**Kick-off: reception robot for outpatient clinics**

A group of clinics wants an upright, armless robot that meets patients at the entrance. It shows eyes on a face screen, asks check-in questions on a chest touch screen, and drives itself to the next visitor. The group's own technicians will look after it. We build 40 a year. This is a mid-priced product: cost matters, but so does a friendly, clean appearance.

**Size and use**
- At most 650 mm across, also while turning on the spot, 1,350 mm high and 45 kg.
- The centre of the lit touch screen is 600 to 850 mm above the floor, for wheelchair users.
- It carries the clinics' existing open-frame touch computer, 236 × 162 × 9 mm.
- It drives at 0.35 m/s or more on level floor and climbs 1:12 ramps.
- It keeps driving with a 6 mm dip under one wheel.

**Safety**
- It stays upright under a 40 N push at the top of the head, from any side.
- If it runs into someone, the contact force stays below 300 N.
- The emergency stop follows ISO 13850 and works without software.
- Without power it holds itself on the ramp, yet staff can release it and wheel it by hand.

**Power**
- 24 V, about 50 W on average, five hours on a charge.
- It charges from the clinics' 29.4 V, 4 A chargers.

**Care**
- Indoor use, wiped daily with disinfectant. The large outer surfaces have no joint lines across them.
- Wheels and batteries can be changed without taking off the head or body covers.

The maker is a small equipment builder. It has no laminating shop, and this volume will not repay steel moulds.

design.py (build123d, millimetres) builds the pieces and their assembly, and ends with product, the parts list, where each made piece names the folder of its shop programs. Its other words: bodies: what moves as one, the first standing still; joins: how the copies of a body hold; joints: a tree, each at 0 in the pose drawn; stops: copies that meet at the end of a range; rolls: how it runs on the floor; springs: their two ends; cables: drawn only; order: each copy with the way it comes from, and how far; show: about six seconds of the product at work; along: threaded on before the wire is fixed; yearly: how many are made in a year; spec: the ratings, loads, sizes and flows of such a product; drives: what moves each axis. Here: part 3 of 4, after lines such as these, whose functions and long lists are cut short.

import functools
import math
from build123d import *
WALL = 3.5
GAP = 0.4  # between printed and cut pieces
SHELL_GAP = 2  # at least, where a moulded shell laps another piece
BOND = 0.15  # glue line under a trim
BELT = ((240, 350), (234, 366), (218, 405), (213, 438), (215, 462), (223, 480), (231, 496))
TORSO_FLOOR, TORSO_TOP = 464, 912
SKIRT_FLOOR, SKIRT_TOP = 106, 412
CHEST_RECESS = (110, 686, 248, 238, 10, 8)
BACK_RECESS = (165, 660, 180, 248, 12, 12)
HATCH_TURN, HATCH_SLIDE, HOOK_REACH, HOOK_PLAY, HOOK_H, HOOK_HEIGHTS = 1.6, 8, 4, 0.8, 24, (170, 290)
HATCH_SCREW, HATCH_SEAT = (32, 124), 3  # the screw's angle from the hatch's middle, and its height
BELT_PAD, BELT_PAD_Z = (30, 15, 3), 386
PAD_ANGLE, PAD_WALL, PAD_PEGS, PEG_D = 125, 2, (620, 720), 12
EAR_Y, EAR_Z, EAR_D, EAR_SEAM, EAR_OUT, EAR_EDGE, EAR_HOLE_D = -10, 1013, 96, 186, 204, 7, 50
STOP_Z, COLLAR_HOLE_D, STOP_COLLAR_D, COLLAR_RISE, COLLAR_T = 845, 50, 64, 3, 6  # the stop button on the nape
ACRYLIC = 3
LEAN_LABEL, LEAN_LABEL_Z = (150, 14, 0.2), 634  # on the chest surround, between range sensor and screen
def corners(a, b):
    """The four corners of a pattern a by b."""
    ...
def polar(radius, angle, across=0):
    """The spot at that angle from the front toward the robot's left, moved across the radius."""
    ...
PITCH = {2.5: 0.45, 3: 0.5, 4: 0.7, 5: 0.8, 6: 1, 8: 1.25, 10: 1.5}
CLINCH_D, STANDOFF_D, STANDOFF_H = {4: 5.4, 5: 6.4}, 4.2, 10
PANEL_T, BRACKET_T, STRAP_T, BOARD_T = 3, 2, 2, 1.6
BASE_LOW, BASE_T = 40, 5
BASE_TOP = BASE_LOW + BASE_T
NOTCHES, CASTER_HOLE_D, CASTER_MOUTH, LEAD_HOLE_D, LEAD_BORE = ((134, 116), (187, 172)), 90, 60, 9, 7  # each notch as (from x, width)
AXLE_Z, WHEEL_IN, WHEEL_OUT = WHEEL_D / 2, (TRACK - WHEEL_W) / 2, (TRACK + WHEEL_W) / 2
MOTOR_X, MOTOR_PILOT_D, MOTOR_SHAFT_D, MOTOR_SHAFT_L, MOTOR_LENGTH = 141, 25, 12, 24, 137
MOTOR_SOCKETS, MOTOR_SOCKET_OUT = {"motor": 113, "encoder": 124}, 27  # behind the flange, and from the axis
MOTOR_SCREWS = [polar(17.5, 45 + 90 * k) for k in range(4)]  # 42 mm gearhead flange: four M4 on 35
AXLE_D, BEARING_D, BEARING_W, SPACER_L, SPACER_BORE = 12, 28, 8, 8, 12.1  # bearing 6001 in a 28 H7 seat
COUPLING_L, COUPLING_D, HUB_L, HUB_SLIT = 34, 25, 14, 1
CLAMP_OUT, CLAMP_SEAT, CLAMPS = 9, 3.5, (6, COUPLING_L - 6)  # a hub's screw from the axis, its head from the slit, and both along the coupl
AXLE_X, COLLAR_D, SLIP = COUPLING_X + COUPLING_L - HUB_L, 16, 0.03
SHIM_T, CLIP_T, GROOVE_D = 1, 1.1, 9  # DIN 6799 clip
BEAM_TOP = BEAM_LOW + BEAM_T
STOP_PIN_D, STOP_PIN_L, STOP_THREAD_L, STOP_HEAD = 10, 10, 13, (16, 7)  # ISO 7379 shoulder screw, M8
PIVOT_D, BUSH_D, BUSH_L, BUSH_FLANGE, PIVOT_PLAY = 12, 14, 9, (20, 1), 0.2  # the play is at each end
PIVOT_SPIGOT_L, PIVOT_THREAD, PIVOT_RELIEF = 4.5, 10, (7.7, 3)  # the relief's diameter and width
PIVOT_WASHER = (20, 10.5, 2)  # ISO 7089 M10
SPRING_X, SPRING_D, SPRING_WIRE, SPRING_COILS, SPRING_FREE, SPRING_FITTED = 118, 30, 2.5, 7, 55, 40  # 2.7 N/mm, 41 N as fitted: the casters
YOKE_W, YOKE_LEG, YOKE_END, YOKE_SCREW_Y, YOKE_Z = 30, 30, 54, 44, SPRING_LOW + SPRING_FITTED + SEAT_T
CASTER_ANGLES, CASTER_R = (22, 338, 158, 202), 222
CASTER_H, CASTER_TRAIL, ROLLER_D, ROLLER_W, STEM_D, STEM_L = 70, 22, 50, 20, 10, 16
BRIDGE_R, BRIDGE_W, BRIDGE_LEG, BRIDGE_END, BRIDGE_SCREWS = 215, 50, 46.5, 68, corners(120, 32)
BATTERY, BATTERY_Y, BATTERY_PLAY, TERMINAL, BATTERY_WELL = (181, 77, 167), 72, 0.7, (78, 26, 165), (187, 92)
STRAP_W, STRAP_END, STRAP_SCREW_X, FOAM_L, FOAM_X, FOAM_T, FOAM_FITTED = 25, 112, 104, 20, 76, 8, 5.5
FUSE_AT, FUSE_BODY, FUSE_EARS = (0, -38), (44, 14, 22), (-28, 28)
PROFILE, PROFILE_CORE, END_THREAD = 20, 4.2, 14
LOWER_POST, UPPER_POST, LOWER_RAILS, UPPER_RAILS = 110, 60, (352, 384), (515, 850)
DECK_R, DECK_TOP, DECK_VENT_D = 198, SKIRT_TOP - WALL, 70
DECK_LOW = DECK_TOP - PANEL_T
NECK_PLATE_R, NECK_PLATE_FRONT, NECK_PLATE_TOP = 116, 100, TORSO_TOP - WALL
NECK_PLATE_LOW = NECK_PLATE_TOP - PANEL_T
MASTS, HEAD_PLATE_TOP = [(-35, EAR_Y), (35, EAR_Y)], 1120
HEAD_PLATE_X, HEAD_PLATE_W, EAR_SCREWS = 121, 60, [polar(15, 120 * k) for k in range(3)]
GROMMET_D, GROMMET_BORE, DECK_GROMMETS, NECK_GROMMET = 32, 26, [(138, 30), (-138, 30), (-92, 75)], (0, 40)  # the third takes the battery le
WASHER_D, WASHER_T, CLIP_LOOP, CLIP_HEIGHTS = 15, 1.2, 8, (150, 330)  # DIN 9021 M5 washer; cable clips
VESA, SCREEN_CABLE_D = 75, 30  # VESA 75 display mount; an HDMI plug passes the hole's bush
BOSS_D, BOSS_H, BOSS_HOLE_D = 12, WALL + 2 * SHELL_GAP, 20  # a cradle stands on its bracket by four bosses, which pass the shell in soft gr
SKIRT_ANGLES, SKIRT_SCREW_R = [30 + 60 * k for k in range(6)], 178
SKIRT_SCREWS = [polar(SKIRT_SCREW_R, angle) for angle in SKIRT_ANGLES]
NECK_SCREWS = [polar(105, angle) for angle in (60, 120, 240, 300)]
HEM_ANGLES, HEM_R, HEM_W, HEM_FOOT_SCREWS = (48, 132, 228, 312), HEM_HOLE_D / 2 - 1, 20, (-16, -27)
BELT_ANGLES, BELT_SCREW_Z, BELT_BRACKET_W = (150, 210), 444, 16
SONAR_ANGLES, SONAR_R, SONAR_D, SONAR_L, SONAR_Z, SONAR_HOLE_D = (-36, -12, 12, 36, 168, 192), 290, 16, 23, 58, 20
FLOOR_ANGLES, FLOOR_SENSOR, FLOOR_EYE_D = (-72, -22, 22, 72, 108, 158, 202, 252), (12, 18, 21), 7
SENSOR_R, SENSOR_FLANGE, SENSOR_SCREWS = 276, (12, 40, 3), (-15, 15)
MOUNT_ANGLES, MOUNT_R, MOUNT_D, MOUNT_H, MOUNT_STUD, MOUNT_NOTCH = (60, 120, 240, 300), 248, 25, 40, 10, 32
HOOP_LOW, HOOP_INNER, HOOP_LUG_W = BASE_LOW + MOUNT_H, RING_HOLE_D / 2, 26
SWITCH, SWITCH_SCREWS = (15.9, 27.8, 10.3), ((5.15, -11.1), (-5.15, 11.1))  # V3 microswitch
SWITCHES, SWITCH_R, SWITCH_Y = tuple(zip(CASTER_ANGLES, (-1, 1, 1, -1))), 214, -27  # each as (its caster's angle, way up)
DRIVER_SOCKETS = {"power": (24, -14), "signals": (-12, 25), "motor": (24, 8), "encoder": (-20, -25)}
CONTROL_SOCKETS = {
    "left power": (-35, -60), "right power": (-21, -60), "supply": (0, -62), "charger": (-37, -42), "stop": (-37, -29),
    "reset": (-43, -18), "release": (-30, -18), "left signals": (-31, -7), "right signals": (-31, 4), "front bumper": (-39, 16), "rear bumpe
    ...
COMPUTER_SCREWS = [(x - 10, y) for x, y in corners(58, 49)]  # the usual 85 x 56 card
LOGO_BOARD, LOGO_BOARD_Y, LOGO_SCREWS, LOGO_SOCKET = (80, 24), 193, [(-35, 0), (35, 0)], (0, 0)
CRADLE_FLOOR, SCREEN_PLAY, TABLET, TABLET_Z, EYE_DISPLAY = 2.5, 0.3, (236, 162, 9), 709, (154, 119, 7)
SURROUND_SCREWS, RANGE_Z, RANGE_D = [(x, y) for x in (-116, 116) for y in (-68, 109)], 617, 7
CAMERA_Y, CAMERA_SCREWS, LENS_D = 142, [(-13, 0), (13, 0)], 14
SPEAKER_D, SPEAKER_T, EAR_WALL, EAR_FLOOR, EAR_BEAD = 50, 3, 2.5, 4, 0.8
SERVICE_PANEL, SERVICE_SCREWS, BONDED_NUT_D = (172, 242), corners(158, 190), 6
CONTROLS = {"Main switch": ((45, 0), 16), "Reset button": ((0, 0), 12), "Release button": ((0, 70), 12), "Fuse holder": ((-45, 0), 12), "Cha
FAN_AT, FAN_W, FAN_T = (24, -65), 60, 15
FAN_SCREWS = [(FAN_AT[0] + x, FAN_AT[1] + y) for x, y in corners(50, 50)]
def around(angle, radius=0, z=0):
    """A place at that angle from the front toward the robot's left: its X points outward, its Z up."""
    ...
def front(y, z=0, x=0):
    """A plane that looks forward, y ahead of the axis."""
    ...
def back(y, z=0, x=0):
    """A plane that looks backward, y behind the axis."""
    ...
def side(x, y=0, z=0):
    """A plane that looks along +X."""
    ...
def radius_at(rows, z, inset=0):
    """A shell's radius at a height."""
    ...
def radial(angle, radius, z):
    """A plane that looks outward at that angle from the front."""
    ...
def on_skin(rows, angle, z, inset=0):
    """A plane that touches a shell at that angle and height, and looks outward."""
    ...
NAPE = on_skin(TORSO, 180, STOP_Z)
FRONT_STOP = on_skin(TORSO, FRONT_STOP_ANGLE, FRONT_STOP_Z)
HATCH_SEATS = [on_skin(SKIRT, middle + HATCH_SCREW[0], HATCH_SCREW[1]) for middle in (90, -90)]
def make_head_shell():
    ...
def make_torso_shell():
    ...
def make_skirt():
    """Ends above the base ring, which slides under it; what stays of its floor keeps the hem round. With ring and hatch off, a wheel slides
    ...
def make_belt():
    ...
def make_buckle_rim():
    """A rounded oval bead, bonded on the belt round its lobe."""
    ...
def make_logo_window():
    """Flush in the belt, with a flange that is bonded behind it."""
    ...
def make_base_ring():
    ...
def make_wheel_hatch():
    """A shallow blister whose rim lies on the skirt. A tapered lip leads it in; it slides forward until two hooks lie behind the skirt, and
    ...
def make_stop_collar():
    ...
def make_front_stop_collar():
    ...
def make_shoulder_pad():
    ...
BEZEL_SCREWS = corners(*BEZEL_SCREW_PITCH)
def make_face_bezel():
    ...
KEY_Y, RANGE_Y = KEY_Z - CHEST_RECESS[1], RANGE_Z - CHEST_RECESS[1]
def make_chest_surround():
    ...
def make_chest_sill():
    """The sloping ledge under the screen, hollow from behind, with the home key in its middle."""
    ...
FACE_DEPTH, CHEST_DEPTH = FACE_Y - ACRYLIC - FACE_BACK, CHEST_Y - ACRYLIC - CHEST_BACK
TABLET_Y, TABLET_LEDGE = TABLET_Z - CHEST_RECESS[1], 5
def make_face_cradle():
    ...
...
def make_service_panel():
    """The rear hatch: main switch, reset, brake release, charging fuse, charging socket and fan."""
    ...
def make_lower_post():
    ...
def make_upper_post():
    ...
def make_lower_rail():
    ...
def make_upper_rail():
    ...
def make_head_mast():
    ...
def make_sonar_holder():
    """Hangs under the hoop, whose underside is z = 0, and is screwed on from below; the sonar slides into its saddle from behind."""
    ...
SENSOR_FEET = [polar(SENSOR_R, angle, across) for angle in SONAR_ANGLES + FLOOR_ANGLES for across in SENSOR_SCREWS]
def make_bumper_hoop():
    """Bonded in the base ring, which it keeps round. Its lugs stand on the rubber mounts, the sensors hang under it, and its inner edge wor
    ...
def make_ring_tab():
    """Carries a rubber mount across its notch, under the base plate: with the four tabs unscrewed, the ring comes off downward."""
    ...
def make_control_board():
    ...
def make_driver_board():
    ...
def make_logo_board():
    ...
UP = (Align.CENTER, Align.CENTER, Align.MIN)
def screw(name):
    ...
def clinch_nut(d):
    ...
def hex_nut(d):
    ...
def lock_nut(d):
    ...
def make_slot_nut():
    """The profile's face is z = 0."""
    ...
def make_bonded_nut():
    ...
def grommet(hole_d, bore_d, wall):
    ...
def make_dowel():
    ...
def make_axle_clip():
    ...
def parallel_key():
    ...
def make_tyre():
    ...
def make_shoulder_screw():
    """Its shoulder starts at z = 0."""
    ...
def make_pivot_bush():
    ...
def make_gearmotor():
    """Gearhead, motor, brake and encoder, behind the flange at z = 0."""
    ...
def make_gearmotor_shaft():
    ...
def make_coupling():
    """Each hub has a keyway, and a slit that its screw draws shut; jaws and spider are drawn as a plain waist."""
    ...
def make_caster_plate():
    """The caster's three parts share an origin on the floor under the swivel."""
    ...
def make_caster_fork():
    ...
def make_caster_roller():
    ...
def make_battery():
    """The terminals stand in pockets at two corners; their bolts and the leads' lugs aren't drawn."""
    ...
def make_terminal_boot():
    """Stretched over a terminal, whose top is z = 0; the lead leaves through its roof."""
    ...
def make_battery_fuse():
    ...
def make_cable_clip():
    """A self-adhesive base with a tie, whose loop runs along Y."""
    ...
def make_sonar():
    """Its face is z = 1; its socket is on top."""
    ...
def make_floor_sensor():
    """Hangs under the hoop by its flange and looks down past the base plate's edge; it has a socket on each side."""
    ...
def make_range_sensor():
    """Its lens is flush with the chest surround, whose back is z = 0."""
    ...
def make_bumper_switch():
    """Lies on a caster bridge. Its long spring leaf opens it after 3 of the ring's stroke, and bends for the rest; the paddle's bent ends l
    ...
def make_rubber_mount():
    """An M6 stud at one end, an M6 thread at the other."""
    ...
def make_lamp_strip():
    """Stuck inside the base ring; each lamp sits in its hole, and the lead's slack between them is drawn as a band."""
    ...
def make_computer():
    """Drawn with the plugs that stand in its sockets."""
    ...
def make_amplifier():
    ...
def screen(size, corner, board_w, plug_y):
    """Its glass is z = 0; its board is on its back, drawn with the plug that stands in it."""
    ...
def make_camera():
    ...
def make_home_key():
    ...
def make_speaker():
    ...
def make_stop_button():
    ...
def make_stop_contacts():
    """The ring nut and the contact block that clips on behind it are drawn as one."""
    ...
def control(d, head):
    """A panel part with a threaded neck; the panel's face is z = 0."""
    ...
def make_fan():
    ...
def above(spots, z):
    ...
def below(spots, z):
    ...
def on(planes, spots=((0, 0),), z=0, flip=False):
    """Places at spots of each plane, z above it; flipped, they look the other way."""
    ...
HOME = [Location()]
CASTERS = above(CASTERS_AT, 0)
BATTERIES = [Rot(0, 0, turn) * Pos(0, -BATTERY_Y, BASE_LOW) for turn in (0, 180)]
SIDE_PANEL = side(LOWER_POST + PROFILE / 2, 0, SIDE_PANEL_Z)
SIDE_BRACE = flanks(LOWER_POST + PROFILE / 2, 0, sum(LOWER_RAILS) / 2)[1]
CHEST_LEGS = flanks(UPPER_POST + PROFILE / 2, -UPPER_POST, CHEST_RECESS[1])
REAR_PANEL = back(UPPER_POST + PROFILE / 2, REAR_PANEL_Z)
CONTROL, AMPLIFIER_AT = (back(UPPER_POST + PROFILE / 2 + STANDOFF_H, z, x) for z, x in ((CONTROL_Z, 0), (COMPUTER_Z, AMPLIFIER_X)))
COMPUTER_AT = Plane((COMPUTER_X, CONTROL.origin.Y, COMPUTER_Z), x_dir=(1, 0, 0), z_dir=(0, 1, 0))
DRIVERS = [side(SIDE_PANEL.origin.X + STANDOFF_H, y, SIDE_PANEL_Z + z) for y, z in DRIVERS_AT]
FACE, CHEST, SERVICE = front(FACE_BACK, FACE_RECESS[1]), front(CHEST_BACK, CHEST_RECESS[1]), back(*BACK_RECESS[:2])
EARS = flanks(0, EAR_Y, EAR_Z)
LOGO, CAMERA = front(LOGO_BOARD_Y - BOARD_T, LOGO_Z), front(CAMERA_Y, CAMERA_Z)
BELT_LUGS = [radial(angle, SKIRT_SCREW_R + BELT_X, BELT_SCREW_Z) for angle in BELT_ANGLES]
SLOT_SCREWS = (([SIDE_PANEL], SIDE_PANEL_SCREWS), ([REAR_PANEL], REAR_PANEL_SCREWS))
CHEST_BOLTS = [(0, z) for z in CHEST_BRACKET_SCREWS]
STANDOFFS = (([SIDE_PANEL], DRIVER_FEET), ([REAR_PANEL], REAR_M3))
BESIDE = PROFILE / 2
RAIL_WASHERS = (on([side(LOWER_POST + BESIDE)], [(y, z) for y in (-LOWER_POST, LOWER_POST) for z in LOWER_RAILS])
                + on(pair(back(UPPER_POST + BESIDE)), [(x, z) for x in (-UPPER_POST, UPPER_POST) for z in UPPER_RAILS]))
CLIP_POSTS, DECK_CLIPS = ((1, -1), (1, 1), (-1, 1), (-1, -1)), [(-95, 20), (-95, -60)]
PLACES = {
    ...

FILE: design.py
    # casters
    "Caster plate": CASTERS,
    "Caster fork": CASTERS,
    "Caster roller": CASTERS,
    "Caster nut": above(CASTERS_AT, BRIDGE_TOP),
    "Caster bridge": [around(angle, BRIDGE_R, BASE_TOP) * Rot(0, 0, 90) for angle in CASTER_ANGLES],
    "Bridge screw": above(BRIDGE_FEET + YOKE_FEET, BASE_TOP + PANEL_T),
    # batteries
    "Battery strap": [place * Pos(0, 0, BASE_T) for place in BATTERIES],
    "Strap screw": above(STRAP_FEET, BASE_TOP + STRAP_T),
    "Battery pad": [place * Pos(x, 0, BATTERY[2] + FOAM_FITTED - FOAM_T) for place in BATTERIES for x in (-FOAM_X, FOAM_X)],
    "Battery": BATTERIES,
    "Terminal boot": [place * Pos(way * TERMINAL[0], *TERMINAL[1:]) for place in BATTERIES for way in (-1, 1)],
    "Battery floor": [place * Pos(0, 0, -PANEL_T) * Rot(0, 0, 90) for place in BATTERIES],
    "Floor screw": below(FLOOR_FIXINGS, BASE_LOW - PANEL_T),
    "Battery fuse": on([SIDE_PANEL], [FUSE_AT], PANEL_T),
    "Fuse screw": on([SIDE_PANEL], FUSE_FEET, PANEL_T + 3),
    # sensors, bumper and base ring
    "Sonar holder": [around(angle, 0, HOOP_LOW) for angle in SONAR_ANGLES],
    "Sonar": on([radial(angle, SONAR_R, SONAR_Z) for angle in SONAR_ANGLES]),
    "Floor sensor": [around(angle, SENSOR_R, HOOP_LOW) for angle in FLOOR_ANGLES],
    "Sensor screw": below(SENSOR_FEET, HOOP_LOW - SENSOR_FLANGE[2]),
    "Bumper switch": [around(angle, SWITCH_R, BRIDGE_TOP + SWITCH[2] / 2) * Rot(90 - 90 * way, 0, 0) * Pos(0, SWITCH_Y) for angle, way in SWITCHES],
    "Switch screw": above(SWITCH_FEET, BRIDGE_TOP + SWITCH[2]),
    "Rubber mount": below(MOUNT_FEET, HOOP_LOW),
    "Ring tab": [around(angle, MOUNT_R, BASE_LOW - PANEL_T) for angle in MOUNT_ANGLES],
    "Tab screw": below(MOUNT_FEET, BASE_LOW - PANEL_T),
    "Bumper hoop": [Pos(0, 0, HOOP_LOW)],
    "Hoop screw": below(TAB_FEET, BASE_LOW - PANEL_T),
    "Base ring": HOME,
    "Lamp strip": HOME,
    # frame
    "Lower post": above(LOWER_POSTS, BASE_TOP),
    "Upper post": [place * Rot(0, 0, 90) for place in above(UPPER_POSTS, DECK_TOP)],
    "Lower rail": on([side(BESIDE - LOWER_POST, y, z) for y in (-LOWER_POST, LOWER_POST) for z in LOWER_RAILS]),
    "Upper rail": on([back(BESIDE - UPPER_POST, z, x) for x in (-UPPER_POST, UPPER_POST) for z in UPPER_RAILS]),
    "Rail washer": RAIL_WASHERS + on(CHEST_LEGS, CHEST_BOLTS, -PROFILE, True),
    "Rail screw": [place * Pos(0, 0, WASHER_T) for place in RAIL_WASHERS],
    "Post screw": below(LOWER_POSTS, BASE_LOW) + above(LOWER_POSTS, DECK_TOP) + below(UPPER_POSTS, DECK_LOW) + above(UPPER_POSTS, NECK_PLATE_TOP)
    + below(MASTS, NECK_PLATE_LOW) + above(MASTS, HEAD_PLATE_TOP + PANEL_T),
    "Waist deck": [Pos(0, 0, DECK_LOW)],
    "Neck plate": [Pos(0, 0, NECK_PLATE_LOW)],
    "Grommet": above(DECK_GROMMETS, DECK_LOW) + above([NECK_GROMMET], NECK_PLATE_LOW),
    "Cable bush": on(EARS, z=HEAD_PLATE_X - PANEL_T),
    "Cable clip": on([(back if y > 0 else front)(LOWER_POST + BESIDE, z, x * LOWER_POST) for x, y in CLIP_POSTS for z in CLIP_HEIGHTS]) + above(DECK_CLIPS, DECK_TOP),
    "Head mast": above(MASTS, NECK_PLATE_TOP),
    "Head plate": [Pos(0, EAR_Y, HEAD_PLATE_TOP)],
    "Display bracket": [Pos(0, EAR_Y, HEAD_PLATE_TOP) * around(0)],
    "Side panel": on([SIDE_PANEL]),
    "Side brace": on([SIDE_BRACE]),
    "Brace screw": on([SIDE_BRACE], BRACE_SCREWS, PANEL_T),
    "Rear panel": on([REAR_PANEL]),
    "Chest bracket": on([CHEST], z=-BOSS_H),
    "Chest screw": on(CHEST_LEGS, CHEST_BOLTS, PANEL_T),
    "Chest nut": on(CHEST_LEGS, CHEST_BOLTS, -PROFILE - WASHER_T, True),
    "Slot nut": [place for planes, spots in SLOT_SCREWS for place in on(planes, spots)],
    "Panel screw": [place for planes, spots in SLOT_SCREWS for place in on(planes, spots, PANEL_T)],
    # electrics
    "Standoff": [place for planes, spots in STANDOFFS for place in on(planes, spots)],
    "Board screw": [place for planes, spots in STANDOFFS for place in on(planes, spots, STANDOFF_H + BOARD_T)],
    "Computer standoff": on([REAR_PANEL], REAR_M2_5),
    "Computer screw": on([COMPUTER_AT], COMPUTER_SCREWS, BOARD_T),
    "Driver board": on(DRIVERS),
    "Control board": on([CONTROL]),
    "Computer": on([COMPUTER_AT]),
    "Amplifier": on([AMPLIFIER_AT]),
    # skirt and belt
    "Skirt": HOME,
    "Wheel hatch": [around(90), around(-90)],
    "Hatch screw": on(HATCH_SEATS, z=HATCH_SEAT),
    "Hem bracket": [around(angle, HEM_R, BASE_TOP) for angle in HEM_ANGLES],
    "Bracket screw": above(HEM_FEET, BASE_TOP + PANEL_T),
    "Clinch nut M4": on(BELT_LUGS, z=-BRACKET_T, flip=True) + on([CHEST, FACE], corners(VESA, VESA), -BOSS_H - PANEL_T, True) + on(EARS, EAR_SCREWS, HEAD_PLATE_X - PANEL_T, True),
    "Clinch nut M5": below(SKIRT_SCREWS, DECK_LOW) + below(NECK_SCREWS, NECK_PLATE_LOW) + above(SPRINGS, YOKE_Z + PANEL_T),
    "Shell screw": [Pos(*spot, SKIRT_TOP + BRACKET_T * (angle in BELT_ANGLES)) for spot, angle in zip(SKIRT_SCREWS, SKIRT_ANGLES)] + above(NECK_SCREWS, TORSO_TOP),
    "Belt bracket": [around(angle, SKIRT_SCREW_R, SKIRT_TOP) for angle in BELT_ANGLES],
    "Belt": HOME,
    "Buckle rim": HOME,
    "Belt pad": on([on_skin(BELT, 0, BELT_PAD_Z, WALL)], z=-BELT_PAD[2] - BOND),
    "Belt screw": on([radial(angle, radius_at(BELT, BELT_SCREW_Z) + 0.02, BELT_SCREW_Z) for angle in BELT_ANGLES]),
    "Logo window": HOME,
    "Logo board": on([LOGO]),
    "Logo screw": on([LOGO], LOGO_SCREWS, flip=True),
    # torso
    "Torso shell": HOME,
    "Shoulder pad": [around(PAD_ANGLE), around(-PAD_ANGLE)],
    "Camera holder": HOME,
    "Camera": on([CAMERA]),
    "Camera screw": on([CAMERA], CAMERA_SCREWS, -BOARD_T, True),
    "Chest cradle": on([CHEST]),
    "Cradle screw": on([CHEST, FACE], corners(VESA, VESA), CRADLE_FLOOR),
    "Screen bush": on([CHEST, FACE], z=-BOSS_H - PANEL_T),
    "Screen grommet": on([CHEST, FACE], corners(VESA, VESA), -SHELL_GAP - WALL),
    "Tablet": on([CHEST], [(0, TABLET_Y)], CHEST_DEPTH - SCREEN_PLAY),
    "Chest surround": on([CHEST], z=CHEST_DEPTH),
    "Chest sill": on([CHEST], z=CHEST_DEPTH + ACRYLIC),
    "Home key": on([CHEST], [(0, KEY_Y)], CHEST_DEPTH + ACRYLIC),
    "Range sensor": on([CHEST], [(0, RANGE_Y)], CHEST_DEPTH),
    "Lean label": on([CHEST], [(0, LEAN_LABEL_Z - CHEST_RECESS[1])], CHEST_DEPTH + ACRYLIC),
    "Frame screw": on([CHEST], SURROUND_SCREWS, CHEST_DEPTH + ACRYLIC) + on([FACE], BEZEL_SCREWS, FACE_DEPTH + ACRYLIC),
    "Bonded nut": on([SERVICE], SERVICE_SCREWS, -WALL, True) + on(HATCH_SEATS, z=-WALL - 0.1, flip=True),
    "Service panel": on([SERVICE]),
    "Service screw": on([SERVICE], SERVICE_SCREWS, BRACKET_T),
    "Stop collar": HOME,
    "Front stop collar": HOME,
    "Stop button": on([NAPE, FRONT_STOP], z=COLLAR_RISE),
    "Stop contacts": on([NAPE, FRONT_STOP], z=COLLAR_RISE - COLLAR_T - 40),
    **{name: on([SERVICE], [at], BRACKET_T) for name, (at, _) in CONTROLS.items()},
    **{f"Panel nut M{size}": on([SERVICE], [at for at, d in CONTROLS.values() if d == size], flip=True) for size in (12, 16)},
    "Fan": on([SERVICE], [FAN_AT], -FAN_T),
    "Fan screw": on([SERVICE], FAN_SCREWS, BRACKET_T),
    "Fan nut": on([SERVICE], FAN_SCREWS, -FAN_T, True),
    # head
    "Head shell": HOME,
    "Face cradle": on([FACE]),
    "Eye display": on([FACE], z=FACE_DEPTH - SCREEN_PLAY),
    "Face bezel": on([FACE], z=FACE_DEPTH),
    "Left ear pod": HOME,
    "Right ear pod": HOME,
    "Ear screw": on(EARS, EAR_SCREWS, HEAD_PLATE_X + EAR_FLOOR),
    "Speaker": on(EARS, z=EAR_SEAM),
    "Ear cap": on(EARS, z=EAR_SEAM),
}
# Every screw in metal goes in with medium thread locker.
SCREWS = {
    "Foot screw": "ISO4762 M6x20", "Cap screw": "ISO7380 M4x10", "End screw": "ISO7380 M5x10", "Motor screw": "ISO4762 M4x14",
    "Motor plate screw": "ISO4762 M5x16", "Seat screw": "ISO7380 M5x10", "Bridge screw": "ISO7380 M5x8", "Brace screw": "ISO7380 M5x35",
    "Strap screw": "ISO7380 M4x6", "Sensor screw": "ISO7045 M3x8", "Switch screw": "ISO4762 M3x16", "Tab screw": "ISO7380 M6x10",
    "Rail screw": "ISO7380 M5x30", "Post screw": "ISO7380 M5x16", "Panel screw": "ISO7380 M5x8", "Board screw": "ISO7045 M3x6",
    "Computer screw": "ISO7045 M2.5x6", "Fuse screw": "ISO7045 M3x6", "Bracket screw": "ISO7380 M4x8", "Hatch screw": "ISO7380 M4x10",
    "Shell screw": "ISO7380 M5x12", "Belt screw": "ISO7380 M4x10", "Camera screw": "TAPPING 2.9x9.5", "Cradle screw": "ISO7380 M4x16",
    "Service screw": "ISO7380 M4x8", "Ear screw": "ISO4762 M4x10", "Logo screw": "TAPPING 2.9x9.5", "Frame screw": "TAPPING 2.9x9.5",
    "Floor screw": "ISO7380 M5x8", "Hoop screw": "ISO7380 M5x8", "Fan screw": "ISO7380 M4x25", "Clamp screw": "ISO4762 M3x10", "Chest screw": "ISO7380 M5x35",
}


def placed(name, shape=None):
    """Every copy of a piece; a screw's shape comes from its standard."""
    return [place * (shape or screw(SCREWS[name])) for place in PLACES[name]]


if __name__ == "__main__":
    assembly = Compound(children=[
        *placed("Base plate", make_base_plate()),  # Base plate
        *placed("Drive block", make_drive_block()),  # Drive block
        *placed("Dowel", make_dowel()),  # Dowel
        *placed("Foot screw"),  # Foot screw
        *placed("Axle", make_axle()),  # Axle
        *placed("Bearing inner ring", tube(17.1, AXLE_D, BEARING_W)),  # Bearing inner ring
        *placed("Bearing outer ring", tube(BEARING_D, 17.6, BEARING_W)),  # Bearing outer ring
        *placed("Bearing spacer", make_bearing_spacer()),  # Bearing spacer
        *placed("Axle shim", tube(COLLAR_D, AXLE_D + 0.05, SHIM_T)),  # Axle shim
        *placed("Axle clip", make_axle_clip()),  # Axle clip
        *placed("Bearing cap", make_bearing_cap()),  # Bearing cap
        *placed("Cap screw"),  # Cap screw
        *placed("Wheel key", parallel_key()),  # Wheel key
        *placed("Wheel hub", make_wheel_hub()),  # Wheel hub
        *placed("Tyre", make_tyre()),  # Tyre
        *placed("End washer", make_end_washer()),  # End washer
        *placed("End screw"),  # End screw
        *placed("Gearmotor", make_gearmotor()),  # Gearmotor
        *placed("Gearmotor shaft", make_gearmotor_shaft()),  # Gearmotor shaft
        *placed("Motor plate", make_motor_plate()),  # Motor plate
        *placed("Motor screw"),  # Motor screw
        *placed("Motor plate screw"),  # Motor plate screw
        *placed("Coupling", make_coupling()),  # Coupling
        *placed("Coupling key", parallel_key()),  # Coupling key
        *placed("Clamp screw"),  # Clamp screw
        *placed("Axle beam", make_axle_beam()),  # Axle beam
        *placed("Pivot shaft", make_pivot_shaft()),  # Pivot shaft
        *placed("Pivot washer", tube(*PIVOT_WASHER)),  # Pivot washer
        *placed("Pivot nut", lock_nut(PIVOT_THREAD)),  # Pivot nut
        *placed("Pivot shim", tube(COLLAR_D, PIVOT_D + 0.05, SHIM_T)),  # Pivot shim
        *placed("Pivot clip", make_axle_clip()),  # Pivot clip
        *placed("Pivot bush", make_pivot_bush()),  # Pivot bush
        *placed("Pivot block", make_pivot_block()),  # Pivot block
        *placed("Shoulder screw", make_shoulder_screw()),  # Shoulder screw
        *placed("Spring seat", make_spring_seat()),  # Spring seat
        *placed("Seat screw"),  # Seat screw
        *placed("Axle spring", make_axle_spring()),  # Axle spring
        *placed("Spring yoke", make_spring_yoke()),  # Spring yoke
        *placed("Caster plate", make_caster_plate()),  # Caster plate
        *placed("Caster fork", make_caster_fork()),  # Caster fork
        *placed("Caster roller", make_caster_roller()),  # Caster roller
        *placed("Caster nut", lock_nut(STEM_D)),  # Caster nut
        *placed("Caster bridge", make_caster_bridge()),  # Caster bridge
        *placed("Bridge screw"),  # Bridge screw
        *placed("Battery strap", make_battery_strap()),  # Battery strap
        *placed("Strap screw"),  # Strap screw
        *placed("Battery pad", make_battery_pad()),  # Battery pad
        *placed("Battery", make_battery()),  # Battery
        *placed("Terminal boot", make_terminal_boot()),  # Terminal boot
        *placed("Battery floor", make_battery_floor()),  # Battery floor
        *placed("Floor screw"),  # Floor screw
        *placed("Battery fuse", make_battery_fuse()),  # Battery fuse
        *placed("Fuse screw"),  # Fuse screw
        *placed("Sonar holder", make_sonar_holder()),  # Sonar holder
        *placed("Sonar", make_sonar()),  # Sonar
        *placed("Floor sensor", make_floor_sensor()),  # Floor sensor
        *placed("Sensor screw"),  # Sensor screw
        *placed("Bumper switch", make_bumper_switch()),  # Bumper switch
        *placed("Switch screw"),  # Switch screw
        *placed("Rubber mount", make_rubber_mount()),  # Rubber mount
        *placed("Ring tab", make_ring_tab()),  # Ring tab
        *placed("Tab screw"),  # Tab screw
        *placed("Bumper hoop", make_bumper_hoop()),  # Bumper hoop
        *placed("Hoop screw"),  # Hoop screw
        *placed("Base ring", make_base_ring()),  # Base ring
        *placed("Lamp strip", make_lamp_strip()),  # Lamp strip
        *placed("Lower post", make_lower_post()),  # Lower post
        *placed("Upper post", make_upper_post()),  # Upper post
        *placed("Lower rail", make_lower_rail()),  # Lower rail
        *placed("Upper rail", make_upper_rail()),  # Upper rail
        *placed("Rail washer", tube(WASHER_D, 5.3, WASHER_T)),  # Rail washer
        *placed("Rail screw"),  # Rail screw
        *placed("Post screw"),  # Post screw
        *placed("Waist deck", make_waist_deck()),  # Waist deck
        *placed("Neck plate", make_neck_plate()),  # Neck plate
        *placed("Grommet", grommet(GROMMET_D, GROMMET_BORE, PANEL_T)),  # Grommet
        *placed("Cable bush", tube(LEAD_HOLE_D + GAP, LEAD_BORE, PANEL_T + EAR_FLOOR)),  # Cable bush
        *placed("Cable clip", make_cable_clip()),  # Cable clip
        *placed("Head mast", make_head_mast()),  # Head mast
        *placed("Head plate", make_head_plate()),  # Head plate
        *placed("Display bracket", make_display_bracket()),  # Display bracket
        *placed("Side panel", make_side_panel()),  # Side panel
        *placed("Side brace", make_side_brace()),  # Side brace
        *placed("Brace screw"),  # Brace screw
        *placed("Rear panel", make_rear_panel()),  # Rear panel
        *placed("Chest bracket", make_chest_bracket()),  # Chest bracket
        *placed("Chest screw"),  # Chest screw
        *placed("Chest nut", lock_nut(5)),  # Chest nut
        *placed("Slot nut", make_slot_nut()),  # Slot nut
        *placed("Panel screw"),  # Panel screw
        *placed("Standoff", tube(STANDOFF_D, 3, STANDOFF_H)),  # Standoff
        *placed("Board screw"),  # Board screw
        *placed("Computer standoff", tube(STANDOFF_D, 2.5, STANDOFF_H)),  # Computer standoff
        *placed("Computer screw"),  # Computer screw
        *placed("Driver board", make_driver_board()),  # Driver board
        *placed("Control board", make_control_board()),  # Control board
        *placed("Computer", make_computer()),  # Computer
        *placed("Amplifier", make_amplifier()),  # Amplifier
        *placed("Skirt", make_skirt()),  # Skirt
        *placed("Wheel hatch", make_wheel_hatch()),  # Wheel hatch
        *placed("Hatch screw"),  # Hatch screw
        *placed("Hem bracket", make_hem_bracket()),  # Hem bracket
        *placed("Bracket screw"),  # Bracket screw
        *placed("Clinch nut M4", clinch_nut(4)),  # Clinch nut M4
        *placed("Clinch nut M5", clinch_nut(5)),  # Clinch nut M5
        *placed("Shell screw"),  # Shell screw
        *placed("Belt bracket", make_belt_bracket()),  # Belt bracket
        *placed("Belt", make_belt()),  # Belt
        *placed("Buckle rim", make_buckle_rim()),  # Buckle rim
        *placed("Belt pad", Box(*BELT_PAD, align=UP)),  # Belt pad
        *placed("Belt screw"),  # Belt screw
        *placed("Logo window", make_logo_window()),  # Logo window
        *placed("Logo board", make_logo_board()),  # Logo board
        *placed("Logo screw"),  # Logo screw
        *placed("Torso shell", make_torso_shell()),  # Torso shell
        *placed("Shoulder pad", make_shoulder_pad()),  # Shoulder pad
        *placed("Camera holder", make_camera_holder()),  # Camera holder
        *placed("Camera", make_camera()),  # Camera
        *placed("Camera screw"),  # Camera screw
        *placed("Chest cradle", make_chest_cradle()),  # Chest cradle
        *placed("Cradle screw"),  # Cradle screw
        *placed("Screen bush", tube(SCREEN_CABLE_D + GAP, SCREEN_CABLE_D - 2, PANEL_T + BOSS_H + CRADLE_FLOOR)),  # Screen bush
        *placed("Screen grommet", grommet(BOSS_HOLE_D, BOSS_D, WALL)),  # Screen grommet
        *placed("Tablet", screen(TABLET, 6, 60, -TABLET_Y)),  # Tablet
        *placed("Chest surround", make_chest_surround()),  # Chest surround
        *placed("Chest sill", make_chest_sill()),  # Chest sill
        *placed("Home key", make_home_key()),  # Home key
        *placed("Lean label", Box(*LEAN_LABEL, align=UP)),  # Lean label
        *placed("Range sensor", make_range_sensor()),  # Range sensor
        *placed("Frame screw"),  # Frame screw
        *placed("Bonded nut", make_bonded_nut()),  # Bonded nut
        *placed("Service panel", make_service_panel()),  # Service panel
        *placed("Service screw"),  # Service screw
        *placed("Stop collar", make_stop_collar()),  # Stop collar
        *placed("Front stop collar", make_front_stop_collar()),  # Front stop collar
        *placed("Stop button", make_stop_button()),  # Stop button
        *placed("Stop contacts", make_stop_contacts()),  # Stop contacts
        *placed("Main switch", control(16, 7)),  # Main switch
        *placed("Reset button", control(12, 5)),  # Reset button
        *placed("Release button", control(12, 5)),  # Release button
        *placed("Fuse holder", control(12, 10)),  # Fuse holder
        *placed("Charging socket", control(12, 3)),  # Charging socket
        *placed("Panel nut M12", hex_nut(12)),  # Panel nut M12
        *placed("Panel nut M16", hex_nut(16)),  # Panel nut M16
        *placed("Fan", make_fan()),  # Fan
        *placed("Fan screw"),  # Fan screw
        *placed("Fan nut", lock_nut(4)),  # Fan nut
        *placed("Head shell", make_head_shell()),  # Head shell
        *placed("Face cradle", make_face_cradle()),  # Face cradle

        *placed("Eye display", screen(EYE_DISPLAY, 1, 30, 0)),  # Eye display
        *placed("Face bezel", make_face_bezel()),  # Face bezel
        *placed("Left ear pod", make_left_ear_pod()),  # Left ear pod
        *placed("Right ear pod", make_right_ear_pod()),  # Right ear pod
        *placed("Ear screw"),  # Ear screw
        *placed("Speaker", make_speaker()),  # Speaker
        *placed("Ear cap", make_ear_cap()),  # Ear cap
    ])


# ---------------------------------------------------------------- the product
def copies(name, *numbers):
    return [f"{name}-{k}" for k in numbers or range(1, len(PLACES[name]) + 1)]


def span(first, last):
    return range(first, last + 1)


def put(name, *numbers, way=(0, 0, 1), travel=40):
    """Steps that bring copies in, each from the side that way points to in its own frame."""
    steps = {}
    for k in numbers or span(1, len(PLACES[name])):
        place = PLACES[name][k - 1]
        direction = (place * Pos(*way)).position - place.position
        steps.setdefault(tuple(round(v, 5) for v in direction), []).append(f"{name}-{k}")
    return [{"put": names, "from": list(direction), "travel": travel} for direction, names in steps.items()]


def bring(names, direction, travel):
    return [{"put": names, "from": list(direction), "travel": travel}]


def group(name, first, *steps):
    return [{"group": name, "steps": [{"put": first}, *(step for some in steps for step in some)]}]


def joined(kind, name, others, *numbers):
    """Joins each copy to the one at the same place in others, or all to one."""
    mine = copies(name, *numbers)
    return [[a, b, kind] for a, b in zip(mine, others * len(mine) if len(others) == 1 else others, strict=True)]


def each(names, times):
    return [name for name in names for _ in range(times)]


def made(name, material, finish, **more):
    return {name: {"folder": name.lower().replace(" ", "_"), "material": material, "finish": finish, **more}}


def bought(name, what, finish=None, grams=None, **more):
    return {name: {"bought": what, **({"finish": finish} if finish else {}), **({"grams": grams} if grams else {}), **more}}


def thread(male, d, z0, z1, spots=((0, 0),), pitch=None):
    return [{"male": male, "d": d, "pitch": pitch or PITCH[d], "from": [x, y, z0], "to": [x, y, z1]} for x, y in spots]


WHITE, BLACK, SLATE = "white paint", "#121212 paint", "#43536b paint"
SHEET, BAR, EXTRUDED = "aluminium 5052-H32", "aluminium 6061-T6", "aluminium 6063-T6"
GEARMOTOR = "planetary gear motor 42 mm, 24 V 36 W, 53:1, keyed 12 mm shaft, with quadrature encoder and spring-applied brake 0.1 Nm, 3 W"
CASTER = "ball-race swivel castor 50 mm, stem M10, 40 kg"
PIECES = {}
for entry in (
    *(made(name, "PA6", WHITE) for name in ("Head shell", "Torso shell", "Skirt")),
    made("Belt", "PA6", BLACK),
    made("Base ring", "ABS", "#121212 plastic"),
    *(made(name, "PA12", SLATE) for name in ("Wheel hatch", "Shoulder pad")),
    *(made(name, "PA12", BLACK) for name in ("Left ear pod", "Right ear pod", "Ear cap", "Chest sill", "Buckle rim")),
    *(made(name, "PA12", "#121212 plastic") for name in ("Face cradle", "Chest cradle", "Camera holder", "Sonar holder", "Spring seat")),
    *(made(name, "PA12", "yellow paint") for name in ("Stop collar", "Front stop collar")),
    made("Logo window", "resin", "#0c2c78 plastic"),
    *(made(name, "acrylic", "#0c0c0c plastic") for name in ("Face bezel", "Chest surround")),
    made("Battery pad", "foam", "black foam"),
    *(made(name, BAR, "aluminium") for name in ("Base plate", "Drive block", "Motor plate", "Wheel hub", "Bearing spacer", "Axle beam", "Pivot block", "Bumper hoop")),
    made("Axle", "steel C45", "blackened steel"),
    made("Pivot shaft", "steel 42CrMo4", "blackened steel"),  # quenched and tempered
    made("Axle spring", "spring steel", "steel"),
    *(made(name, "steel DC01", "zinc steel") for name in ("Bearing cap", "End washer", "Caster bridge", "Battery strap")),
    *(made(name, SHEET, "aluminium") for name in ("Waist deck", "Neck plate", "Side panel", "Side brace", "Rear panel", "Chest bracket", "Head plate", "Display bracket")),
    *(made(name, SHEET, "aluminium") for name in ("Hem bracket", "Belt bracket", "Battery floor", "Spring yoke", "Ring tab")),
    made("Service panel", SHEET, WHITE),
    *(made(name, EXTRUDED, "aluminium") for name in ("Lower post", "Upper post", "Lower rail", "Upper rail", "Head mast")),
    *(made(name, "FR4", "green plastic") for name in ("Control board", "Driver board", "Logo board")),
    *(bought(name, what, "blackened steel" if name in ("Frame screw", "Hatch screw") else None) for name, what in SCREWS.items()),
    *(bought(name, "BEARING 6001") for name in ("Bearing inner ring", "Bearing outer ring")),
    bought("Dowel", "ISO2338 6x16"),
    bought("Chest nut", "ISO7040 M5"),
    bought("Fan nut", "ISO10511 M4"),
    *(bought(name, "ISO7040 M10") for name in ("Caster nut", "Pivot nut")),
    bought("Pivot washer", "ISO7089 M10"),
    bought("Shoulder screw", "shoulder screw ISO 7379 10 x 10, M8", "blackened steel", 20, threads=thread(True, 8, 0, -STOP_THREAD_L)),
    bought("Pivot bush", "flanged plain bearing 12 x 14 x 9, dry-running polymer", "dark grey plastic", 0.8, material="acetal (POM)"),
    bought("Terminal boot", "battery terminal boot", "black rubber", 3, material="rubber"),
    bought("Belt pad", "self-adhesive foam pad 30 x 15 x 3", "black foam", 0.2, material="foam"),
    bought("Lean label", "self-adhesive polyester label 150 x 14, printed: Do not lean on the robot", "yellow plastic", 0.6),
    bought("Rail washer", "large washer DIN 9021 M5", "zinc steel", 1.5),
    *(bought(name, "DIN6799 9") for name in ("Axle clip", "Pivot clip")),
    *(bought(name, "shim ring 12 x 16 x 1", "steel", 1) for name in ("Axle shim", "Pivot shim")),
    *(bought(name, "parallel key DIN 6885 A 4 x 4 x 12", "steel", 1.5) for name in ("Wheel key", "Coupling key")),
    bought("Clinch nut M4", "CLINCH M4"),
    bought("Clinch nut M5", "CLINCH M5"),
    bought("Standoff", "STANDOFF M3x10"),
    bought("Computer standoff", "STANDOFF M2.5x10"),
    bought("Panel nut M12", "ISO4035 M12x1"),
    bought("Panel nut M16", "ISO4035 M16x1"),
    bought("Slot nut", "slot nut M5 for slot 6, with spring ball", "zinc steel", 3, threads=thread(False, 5, -0.8, -5.5)),
    bought("Bonded nut", "bonding collar nut M4", "stainless steel", 2, threads=thread(False, 4, 0.2 - WALL, 3)),
    bought("Grommet", "open grommet for a 32 mm hole", "black rubber", 3, material="rubber"),
    bought("Screen grommet", "soft sponge-rubber grommet for a 20 mm hole, bore 12", "black rubber", 1, material="rubber"),
    bought("Cable bush", "push-in cable bush for a 9 mm hole, bore 7", "black rubber", 0.2, material="TPU"),
    bought("Screen bush", "push-in cable bush for a 30 mm hole, bore 28", "black rubber", 1, material="TPU"),
    bought("Cable clip", "self-adhesive tie base 16 x 16, with its tie", "black plastic", 1),
    bought("Tyre", "polyurethane stretch-on tyre 160 x 40, for a 126 rim", "dark grey rubber", 370, material="TPU"),
    bought("Gearmotor", GEARMOTOR, "steel", 860, threads=thread(False, 4, 0, -8, MOTOR_SCREWS)),
    bought("Gearmotor shaft", GEARMOTOR, "steel", 33),
    bought("Coupling", "jaw coupling 25 x 34 with keyed clamp hubs, bores 12, 12 Nm", "aluminium", 35,
           threads=[{"male": False, "d": 3, "pitch": PITCH[3], "from": [CLAMP_OUT, -HUB_SLIT / 2, z], "to": [CLAMP_OUT, -8, z]} for z in CLAMPS]),
    bought("Caster plate", CASTER, "zinc steel", 55, threads=thread(True, STEM_D, CASTER_H, CASTER_H + STEM_L, pitch=1.5)),
    bought("Caster fork", CASTER, "zinc steel", 70),
    bought("Caster roller", CASTER, "grey rubber", 45),
    bought("Battery", "sealed lead-acid battery 12 V 17 Ah", "dark grey plastic", 5500),
    bought("Battery fuse", "screw-on blade fuse holder with 15 A fuse, 32 V", "black plastic", 20),
    bought("Sonar", "ultrasonic range sensor 16 x 24 mm, 5 V, I2C", "black plastic", 8),
    bought("Floor sensor", "infrared floor sensor 5 V, I2C", "black plastic", 6),
    bought("Range sensor", "time-of-flight range sensor, 8 x 8 zones over 60 x 60 degrees, 5 V, I2C", "black plastic", 2),
    bought("Bumper switch", "microswitch V3 with long spring leaf, normally closed, 30 V 5 A", "black plastic", 7),
    bought("Rubber mount", "rubber buffer 25 x 40, 40 Shore, 3.5 N/mm in shear, M6 stud and M6 thread", "black rubber", 36, threads=thread(True, 6, 0, -MOUNT_STUD) + thread(False, 6, MOUNT_H, MOUNT_H - 8)),
    bought("Lamp strip", "string of 52 blue 5 mm LEDs on a flat lead, 24 V 5 W", "#4d6bff plastic", 45, flexible=True),
    bought("Computer", "single-board computer 5 V 5 W with HDMI, USB and Wi-Fi", "green plastic", 50),
    bought("Amplifier", "class-D stereo amplifier module 12 V, 2 x 3 W", "blue plastic", 15),
    bought("Tablet", "open-frame 10 inch touch panel computer 12 V 8 W, sockets behind, starts when powered", "#0a3cf5 plastic", 520),
    bought("Eye display", "7 inch 4:3 LCD with HDMI driver, 12 V 3 W", "white plastic", 190),
    bought("Camera", "USB camera module with microphone, 5 V 1 W", "#0c0c0c plastic", 15),
    bought("Home key", "lit push button 7 mm, 5 V", "white plastic", 2),
    bought("Speaker", "loudspeaker 50 mm, 8 ohm 3 W", "black plastic", 55),
    bought("Stop button", "latching emergency stop button 22 mm", "red plastic", 30, threads=thread(True, 22, 0, -14, pitch=1)),
    bought("Stop contacts", "stop contact block, normally closed, 24 V 6 A", "yellow plastic", 25, threads=thread(False, 22, 40, 26, pitch=1)),
    *(bought(name, what, "black plastic", 15, threads=thread(True, CONTROLS[name][1], 0, -14, pitch=1)) for name, what in (
        ("Main switch", "latching main switch M16, 30 V 20 A"), ("Reset button", "push button M12, 30 V 1 A"), ("Release button", "push button M12, 30 V 1 A"),
        ("Fuse holder", "panel fuse holder M12 with 5 A fuse"), ("Charging socket", "charging socket M12, 30 V 5 A, with break contact"))),
    bought("Fan", "fan 60 x 15, 12 V 1.5 W", "black plastic", 35),
):
    PIECES.update(entry)


def wheel_body(k):
    once = ("Axle", "Bearing spacer", "Axle shim", "Axle clip", "Wheel key", "Wheel hub", "Tyre", "End washer", "End screw", "Coupling", "Gearmotor shaft")
    return [f"{name}-{k}" for name in once] + [copy for name in ("Bearing inner ring", "Coupling key", "Clamp screw") for copy in copies(name, 2 * k - 1, 2 * k)]


def arm_body(k):
    once = ("Axle beam", "Drive block", "Bearing cap", "Gearmotor", "Motor plate", "Pivot shaft", "Pivot washer", "Pivot nut", "Pivot shim", "Pivot clip", "Spring seat", "Seat screw")
    twice, four_times = ("Dowel", "Bearing outer ring"), ("Cap screw", "Motor screw", "Motor plate screw", "Foot screw")
    return [copy for n, names in ((1, once), (2, twice), (4, four_times)) for name in names for copy in copies(name, *span(n * (k - 1) + 1, n * k))]


def drive_steps(k, hand):
    """One arm and its wheel, built on the bench: axle and motor go onto the block, and the block onto its beam."""
    out, four = (3 - 2 * k, 0, 0), span(4 * k - 3, 4 * k)
    inward = (-out[0], 0, 0)
    bearing = lambda n: bring([f"Bearing inner ring-{n}", f"Bearing outer ring-{n}"], inward, 60)
    return [
        *group(f"{hand} axle", [f"Axle-{k}"], bearing(2 * k - 1), bring([f"Bearing spacer-{k}"], inward, 50), bearing(2 * k),
               bring([f"Axle shim-{k}"], inward, 30), put("Axle clip", k, way=(0, 1, 0)), put("Wheel key", k, way=(0, 1, 0)), put("Coupling key", 2 * k, way=(0, 1, 0))),
        *group(f"{hand} motor", [f"Motor plate-{k}"], bring([f"Pivot shaft-{k}"], inward, 40), put("Pivot washer", k), put("Pivot nut", k),  # the nut is tightened to 40 Nm
               bring([f"Gearmotor-{k}", f"Gearmotor shaft-{k}"], inward, 40),
               put("Motor screw", *four), put("Coupling key", 2 * k - 1, way=(0, 1, 0)), put("Coupling", k), put("Clamp screw", 2 * k - 1)),
        *group(f"{hand} wheel", [f"Wheel hub-{k}"], bring([f"Tyre-{k}"], inward, 50)),
        *group(f"{hand} drive", [f"Drive block-{k}"], bring([f"@{hand} axle"], out, 60), put("Bearing cap", k), put("Cap screw", *four),
               bring([f"@{hand} motor"], inward, 50), put("Motor plate screw", *four), put("Clamp screw", 2 * k)),
        *group(f"{hand} arm", [f"Axle beam-{k}"], put("Dowel", 2 * k - 1, 2 * k, way=(0, 0, -1)), bring([f"@{hand} drive"], DOWNWARD, 40), put("Foot screw", *four),
               put("Spring seat", k), put("Seat screw", k)),
    ]


def hang_arm(k, hand, out):
    """An arm slides into its bushes from the side; then come its clip and its stop."""
    return [*bring([f"@{hand} arm"], out, 80), *put("Pivot shim", k, way=(0, 0, -1), travel=20), *put("Pivot clip", k, way=(0, 1, 0)), *put("Shoulder screw", k)]


def by_hatch(names, way):
    """In through the hatch on that side, and down onto a battery's terminal."""
    return [{"put": names, "path": [[0, 0, 14], [way * 220, 0, 0]]}]


UPWARD, DOWNWARD, AHEAD, BEHIND, LEFT, RIGHT = (0, 0, 1), (0, 0, -1), (0, -1, 0), (0, 1, 0), (1, 0, 0), (-1, 0, 0)
ORDER = [
    # aside: swing axle, casters, panels and brackets with their pressed-in parts
    *drive_steps(1, "left"), *drive_steps(2, "right"),
    *group("swing axle", ["Pivot block-1"], put("Pivot bush", way=(0, 0, -1), travel=20), hang_arm(1, "left", LEFT), hang_arm(2, "right", RIGHT)),
    *(step for k in (1, 2) for step in group(f"yoke {k}", [f"Spring yoke-{k}"], put("Clinch nut M5", 10 + k), put("Spring seat", 2 + k, travel=130), put("Seat screw", 2 + k, travel=130))),
    *(step for k in span(1, 4) for step in group(f"caster {k}", [f"Caster bridge-{k}"], bring([f"Caster {part}-{k}" for part in ("plate", "fork", "roller")], DOWNWARD, 60), put("Caster nut", k))),
    *(step for k in span(1, 6) for step in group(f"sonar {k}", [f"Sonar holder-{k}"], put("Sonar", k, way=(0, 0, -1)))),
    *(step for k in (1, 2) for step in group(f"belt bracket {k}", [f"Belt bracket-{k}"], put("Clinch nut M4", k))),
    *group("side panel", ["Side panel-1"], put("Standoff", *span(1, 8)), put("Driver board"), put("Board screw", *span(1, 8)), put("Battery fuse"), put("Fuse screw")),
    *(step for k in (1, 2) for step in group(f"strap {k}", [f"Battery strap-{k}"], put("Battery pad", 2 * k - 1, 2 * k, way=(0, 0, -1), travel=180))),
    *(step for k in (1, 2) for step in group(f"battery {k}", [f"Battery floor-{k}"], put("Battery", k))),
    *group("rear panel", ["Rear panel-1"], put("Standoff", *span(9, 16)), put("Computer standoff"), put("Control board"), put("Computer"), put("Amplifier"),
           put("Board screw", *span(9, 16)), put("Computer screw")),
    *group("chest bracket", ["Chest bracket-1"], put("Clinch nut M4", *span(3, 6))),
    *group("display bracket", ["Display bracket-1"], put("Clinch nut M4", *span(7, 10))),
    *group("head plate", ["Head plate-1"], put("Clinch nut M4", *span(11, 16))),
    *group("neck plate", ["Neck plate-1"], put("Clinch nut M5", *span(7, 10)), put("Grommet", 4), put("Head mast"), put("Post screw", 17, 18)),
    *group("waist deck", ["Waist deck-1"], put("Clinch nut M5", *span(1, 6)), put("Grommet", 1, 2, 3), put("Upper post"), put("Post screw", *span(9, 12))),
    # aside: the shells with their fittings
    *group("base ring", ["Base ring-1"], bring(["Bumper hoop-1"], DOWNWARD, 60),
           [{"put": ["Lamp strip-1"], "in_place": "wound"}],  # laid round by hand, lamp by lamp
           *(bring([f"@sonar {k}"], DOWNWARD, 50) for k in span(1, 6)), bring(copies("Floor sensor"), DOWNWARD, 50), put("Sensor screw", travel=60),
           put("Rubber mount", travel=60), bring(copies("Ring tab"), DOWNWARD, 40), put("Tab screw")),
    *group("skirt", ["Skirt-1"], put("Bonded nut", 5, 6)),
    *group("belt", ["Belt-1"], bring(["Buckle rim-1"], AHEAD, 40), bring(["Logo window-1"], BEHIND, 40), bring(["Logo board-1"], BEHIND, 40), put("Logo screw"), put("Belt pad", way=(0, 0, -1))),
    *group("torso", ["Torso shell-1"], put("Shoulder pad", way=(1, 0, 0)), put("Bonded nut", *span(1, 4)),
           *([{"put": names, "path": [[0, CAMERA_Y, 0], [0, 0, 120]]}] for names in (["Camera holder-1"], ["Camera-1"], copies("Camera screw")))),
    *group("stop button", ["Stop collar-1"], put("Stop button", 1), put("Stop contacts", 1, way=(0, 0, -1))),
    *group("front stop button", ["Front stop collar-1"], put("Stop button", 2), put("Stop contacts", 2, way=(0, 0, -1))),
    *group("chest surround", ["Chest surround-1"], put("Chest sill"), put("Home key"), put("Range sensor", way=(0, 0, -1)), put("Lean label")),
    *group("service panel", ["Service panel-1"], *(put(name) for name in CONTROLS),
           put("Panel nut M12"), put("Panel nut M16"), bring(["Fan-1"], AHEAD, 40), put("Fan screw"), put("Fan nut")),
    # chassis, on a stand
    {"put": ["Base plate-1"]},
    *bring(["@strap 1"], UPWARD, 40), *bring(["@strap 2"], UPWARD, 40), *put("Strap screw", travel=180),
    *bring(["@swing axle"], UPWARD, 80), *put("Foot screw", *span(9, 12)), *put("Axle spring", travel=60), *bring(["@yoke 1"], UPWARD, 130), *bring(["@yoke 2"], UPWARD, 130),
    *(step for k in span(1, 4) for step in bring([f"@caster {k}"], UPWARD, 80)), *put("Bridge screw", travel=130),
    *bring(copies("Bumper switch"), UPWARD, 40), *put("Switch screw"), *put("Hem bracket"), *put("Bracket screw", travel=100),
    # frame and electrics
    *put("Lower post", travel=190), *put("Post screw", *span(1, 4)), *bring(copies("Slot nut", *span(1, 4)), UPWARD, 170),
    *bring(copies("Lower rail", 1, 2), AHEAD, 40), *bring(copies("Lower rail", 3, 4), BEHIND, 40), *put("Rail washer", *span(1, 4)), *put("Rail screw", *span(1, 4)),
    *put("Side brace"), *put("Brace screw"), *bring(["@side panel"], LEFT, 40), *put("Panel screw", *span(1, 4)),
    *bring(["@waist deck"], UPWARD, 40), *put("Post screw", *span(5, 8)), *put("Cable clip"),
    *bring(copies("Slot nut", *span(5, 8)), UPWARD, 380),
    *bring(copies("Upper rail", 1, 2), RIGHT, 40), *bring(copies("Upper rail", 3, 4), LEFT, 40), *put("Rail washer", *span(5, 12)), *put("Rail screw", *span(5, 12)),
    *bring(["@rear panel"], BEHIND, 40), *put("Panel screw", *span(5, 8)),
    *bring(["@chest bracket"], AHEAD, 70), *put("Chest screw"), *put("Rail washer", *span(13, 16), travel=20), *put("Chest nut", travel=20),
    *bring(["@neck plate"], UPWARD, 40), *put("Post screw", *span(13, 16)),
    # skirt; then what wears, which comes out again on the stand with all shells left on: wheels, base ring, batteries, hatches
    *bring(["@skirt"], UPWARD, 1050), *bring(["@belt bracket 1"], UPWARD, 40), *bring(["@belt bracket 2"], UPWARD, 40), *put("Shell screw", *span(1, 6)),
    *bring(["@left wheel"], LEFT, 120), *bring(["@right wheel"], RIGHT, 120), *put("End washer", travel=60), *put("End screw", travel=60),
    *bring(["@base ring"], DOWNWARD, 110), *put("Hoop screw"),
    *bring(["@battery 1"], DOWNWARD, 220), *bring(["@battery 2"], DOWNWARD, 220), *put("Floor screw"),
    *by_hatch(copies("Terminal boot", 2, 3), 1), *by_hatch(copies("Terminal boot", 1, 4), -1),
    *({**bring([hatch], way, 60)[0], "turn": {"at": [0, 0, 0], "axis": list(UPWARD), "angle": HATCH_TURN}} for hatch, way in zip(copies("Wheel hatch"), (LEFT, RIGHT))),
    *put("Hatch screw"),
    # belt and torso
    *bring(["@belt"], UPWARD, 770), *put("Belt screw"),
    *bring(["@torso"], UPWARD, 670), *put("Shell screw", *span(7, 10)), *bring(["@stop button"], [round(v, 5) for v in NAPE.z_dir], 70),
    *bring(["@front stop button"], [round(v, 5) for v in FRONT_STOP.z_dir], 70),
    *put("Screen grommet", *span(1, 4), travel=130), *put("Chest cradle", travel=130), *put("Cradle screw", *span(1, 4), travel=130), *put("Screen bush", 1, travel=130),
    *put("Tablet", travel=120), *bring(["@chest surround"], AHEAD, 110), *put("Frame screw", *span(1, 4), travel=110),
    *bring(["@service panel"], BEHIND, 120), *put("Service screw", travel=80),
    # head
    *bring(["@head plate"], UPWARD, 150), *bring(["@display bracket"], UPWARD, 130), *put("Post screw", 19, 20), *put("Head shell", travel=240),
    *bring(["Left ear pod-1"], LEFT, 70), *bring(["Right ear pod-1"], RIGHT, 70), *put("Ear screw", travel=80),
    *put("Screen grommet", *span(5, 8), travel=100), *put("Face cradle", travel=100), *put("Cradle screw", *span(5, 8), travel=100), *put("Screen bush", 2, travel=100),
    *put("Eye display", travel=90), *put("Face bezel", travel=70), *put("Frame screw", *span(5, 8), travel=70),
    *put("Cable bush", travel=80), *put("Speaker"), *put("Ear cap"),
]

JOINS = [
    *joined("press", "Bearing inner ring", each(copies("Axle"), 2)),
    *joined("press", "Dowel", each(copies("Axle beam"), 2)),
    *joined("snap", "Axle clip", copies("Axle")),
    *joined("clamp", "Coupling", copies("Gearmotor shaft")),
    *joined("clamp", "Coupling", copies("Axle")),
    *joined("press", "Tyre", copies("Wheel hub")),
    *joined("press", "Pivot bush", ["Pivot block-1"]),
    *joined("snap", "Pivot clip", copies("Pivot shaft")),
    *joined("press", "Standoff", each(["Side panel-1", "Rear panel-1"], 8)),
    *joined("press", "Computer standoff", ["Rear panel-1"]),
    *joined("press", "Clinch nut M4", copies("Belt bracket") + each(["Chest bracket-1", "Display bracket-1"], 4) + ["Head plate-1"] * 6),
    *joined("press", "Clinch nut M5", ["Waist deck-1"] * 6 + ["Neck plate-1"] * 4 + copies("Spring yoke")),
    *joined("snap", "Grommet", ["Waist deck-1"] * 3 + ["Neck plate-1"]),
    *joined("snap", "Screen grommet", each(["Torso shell-1", "Head shell-1"], 4)),
    *joined("press", "Cable bush", ["Head plate-1"]),
    *joined("press", "Screen bush", ["Chest bracket-1", "Display bracket-1"]),
    *joined("press", "Terminal boot", each(copies("Battery"), 2)),
    *joined("snap", "Ear cap", ["Left ear pod-1", "Right ear pod-1"]),
    # two-part acrylic adhesive, on primed nylon
    *joined("glue", "Sonar", copies("Sonar holder")),
    *joined("glue", "Bumper hoop", ["Base ring-1"]),
    *(join for name in ("Logo window", "Buckle rim") for join in joined("glue", name, ["Belt-1"])),
    *(join for name in ("Shoulder pad", "Camera holder", "Stop collar", "Front stop collar") for join in joined("glue", name, ["Torso shell-1"])),
    *joined("glue", "Bonded nut", ["Torso shell-1"] * 4 + ["Skirt-1"] * 2),
    *joined("glue", "Chest sill", ["Chest surround-1"]),
    *joined("glue", "Home key", ["Chest sill-1"]),
    # double-sided tape
    *joined("glue", "Range sensor", ["Chest surround-1"]),
    *joined("glue", "Lean label", ["Chest surround-1"]),
    *joined("glue", "Belt pad", ["Belt-1"]),
    *joined("glue", "Lamp strip", ["Base ring-1"]),
    *joined("glue", "Battery pad", each(copies("Battery strap"), 2)),
    *joined("glue", "Cable clip", each(copies("Lower post", 3, 4, 2, 1), 2) + ["Waist deck-1"] * 2),
]
HANDS = (("left", 1), ("right", -1))
CORNERS = ("front left", "front right", "rear left", "rear right")


def caster_joints(corner, x, y):
    return [
        {"name": f"{corner} swivel", "type": "hinge", "on": "frame", "moves": f"{corner} fork", "at": [x, y, CASTER_H - 6], "axis": [0, 0, 1]},
        {"name": f"{corner} roller", "type": "hinge", "on": f"{corner} fork", "moves": f"{corner} roller", "at": [x, y + CASTER_TRAIL, ROLLER_D / 2], "axis": [1, 0, 0]},
    ]


# ---------------------------------------------------------------- the harness
def lead(d, colour, *corners, riding=()):
    """A cable along straight runs, with its corners rounded to four diameters; its last corners ride on the bodies named."""
    points = [Vector(corner) for corner in corners]
    bodies = ["frame"] * (len(points) - len(riding)) + list(riding)
    runs = [b - a for a, b in zip(points, points[1:])]
    room = [run.length * (0.98 if k in (0, len(runs) - 1) else 0.49) for k, run in enumerate(runs)]
    way = [(bodies[0], points[0], runs[0])]
    for k, (before, after) in enumerate(zip(runs, runs[1:]), 1):
        setback = min(max(4 * d * math.tan(math.radians(before.get_angle(after)) / 2), d), room[k - 1], room[k])
        way += [(bodies[k], points[k] - before.normalized() * setback, before), (bodies[k], points[k] + after.normalized() * setback, after)]
    way.append((bodies[-1], points[-1], runs[-1]))
    return {"d": d, "finish": f"{colour} rubber", "through": [[body, [round(v, 2) for v in at], [round(v, 3) for v in run.normalized()]] for body, at, run in way]}


def leave(plane, spot, *heights):
    """Points over a spot of a board or panel."""
    return [plane.from_local_coords((*spot, height)) for height in heights]


SOCKET_TOP, LOOM_Y, LOOM_TURN = BOARD_T + 7, 108, 500
POWER_TOP = BOARD_T + 11


def from_control(name, y=LOOM_Y):
    tall = "power" in name or name in ("charger", "computer")
    return leave(CONTROL, CONTROL_SOCKETS[name], POWER_TOP if tall else SOCKET_TOP, y - CONTROL.origin.Y)


def down_loom(name, x, z=LOOM_TURN):
    """From a socket of the control board aside to its own lane, and down."""
    plug = from_control(name)
    return [*plug, (x, LOOM_Y, plug[1].Z), (x, LOOM_Y, z)]


def through_deck(way, seat, above_z, below_z):
    """Down through a grommet, in one of six seats round its bore."""
    x, y = polar(8, 60 * seat + 30)
    return [(way * (DECK_GROMMETS[0][0] + x), DECK_GROMMETS[0][1] + y, z) for z in (above_z, below_z)]


def through_neck(x, y, low, high):
    return [(NECK_GROMMET[0] + x, NECK_GROMMET[1] + y, z) for z in (low, high)]


def behind(name, y):
    """The terminals of a part on the service panel."""
    return leave(SERVICE, CONTROLS[name][0], y - BACK_RECESS[0], BRACKET_T - 28)


def beside(name, *rises):
    (x, z), _ = CONTROLS[name]
    return [SERVICE.from_local_coords((x, z + rise, -21)) for rise in rises]


def on_battery(x, y, z):
    return [(x * TERMINAL[0], y * (BATTERY_Y - TERMINAL[1]), height) for height in (BASE_LOW + TERMINAL[2], z)]


def down_post(post, across):
    """From under the deck down a lower post, through its two clips."""
    x, y = CLIP_POSTS[post]
    lane = (x * LOWER_POST + across, y * (LOWER_POST + BESIDE + CLIP_LOOP))
    return [(x * 140 + 3 * across, y * 140 + 3 * y * x * across, 390), (*lane, 360), (*lane, 125)]


def drive_leads(hand, way, board, seats, lane):
    """From the control board to a driver board, and on in a slack bow over the spring to the motor."""
    plug = lambda name, top, out: leave(board, DRIVER_SOCKETS[name], top, out)
    power, signals, supply = plug("power", POWER_TOP, 50), plug("signals", SOCKET_TOP, 30), from_control(f"{hand} power", LOOM_Y + 6)

    def to_motor(d, colour, name, top, y, rise, aside):
        start, x, low = plug(name, top, 32), way * (MOTOR_X - MOTOR_SOCKETS[name]), BEAM_TOP + rise
        return lead(d, colour, *start, start[1] + (0, aside, -45), (start[1].X, y, YOKE_Z + 40), (SPRING_X - 24, y, YOKE_Z + 40), (SPRING_X - 24, y, low),
                    (x, 0, low), (x, 0, AXLE_Z + MOTOR_SOCKET_OUT), riding=[f"{hand} arm"] * 2)

    return [
        lead(5, "black", *supply, (supply[1].X, supply[1].Y, 480), *through_deck(1, seats[0], 445, 378), (power[1].X, 30 + 12 * way, 372), (power[1].X, power[1].Y, 335), *power[::-1]),
        lead(4, "grey", *down_loom(f"{hand} signals", lane, 519 - 8 * way), *through_deck(1, seats[1], 494 - 8 * way, 386), (signals[1].X, signals[1].Y, 372), *signals[::-1]),
        to_motor(5, "black", "motor", POWER_TOP, way * 10, 23 - 16 * way, 18 * way),
        to_motor(3, "grey", "encoder", SOCKET_TOP, way * 4, 23 - 9 * way, -12 * way),
    ]
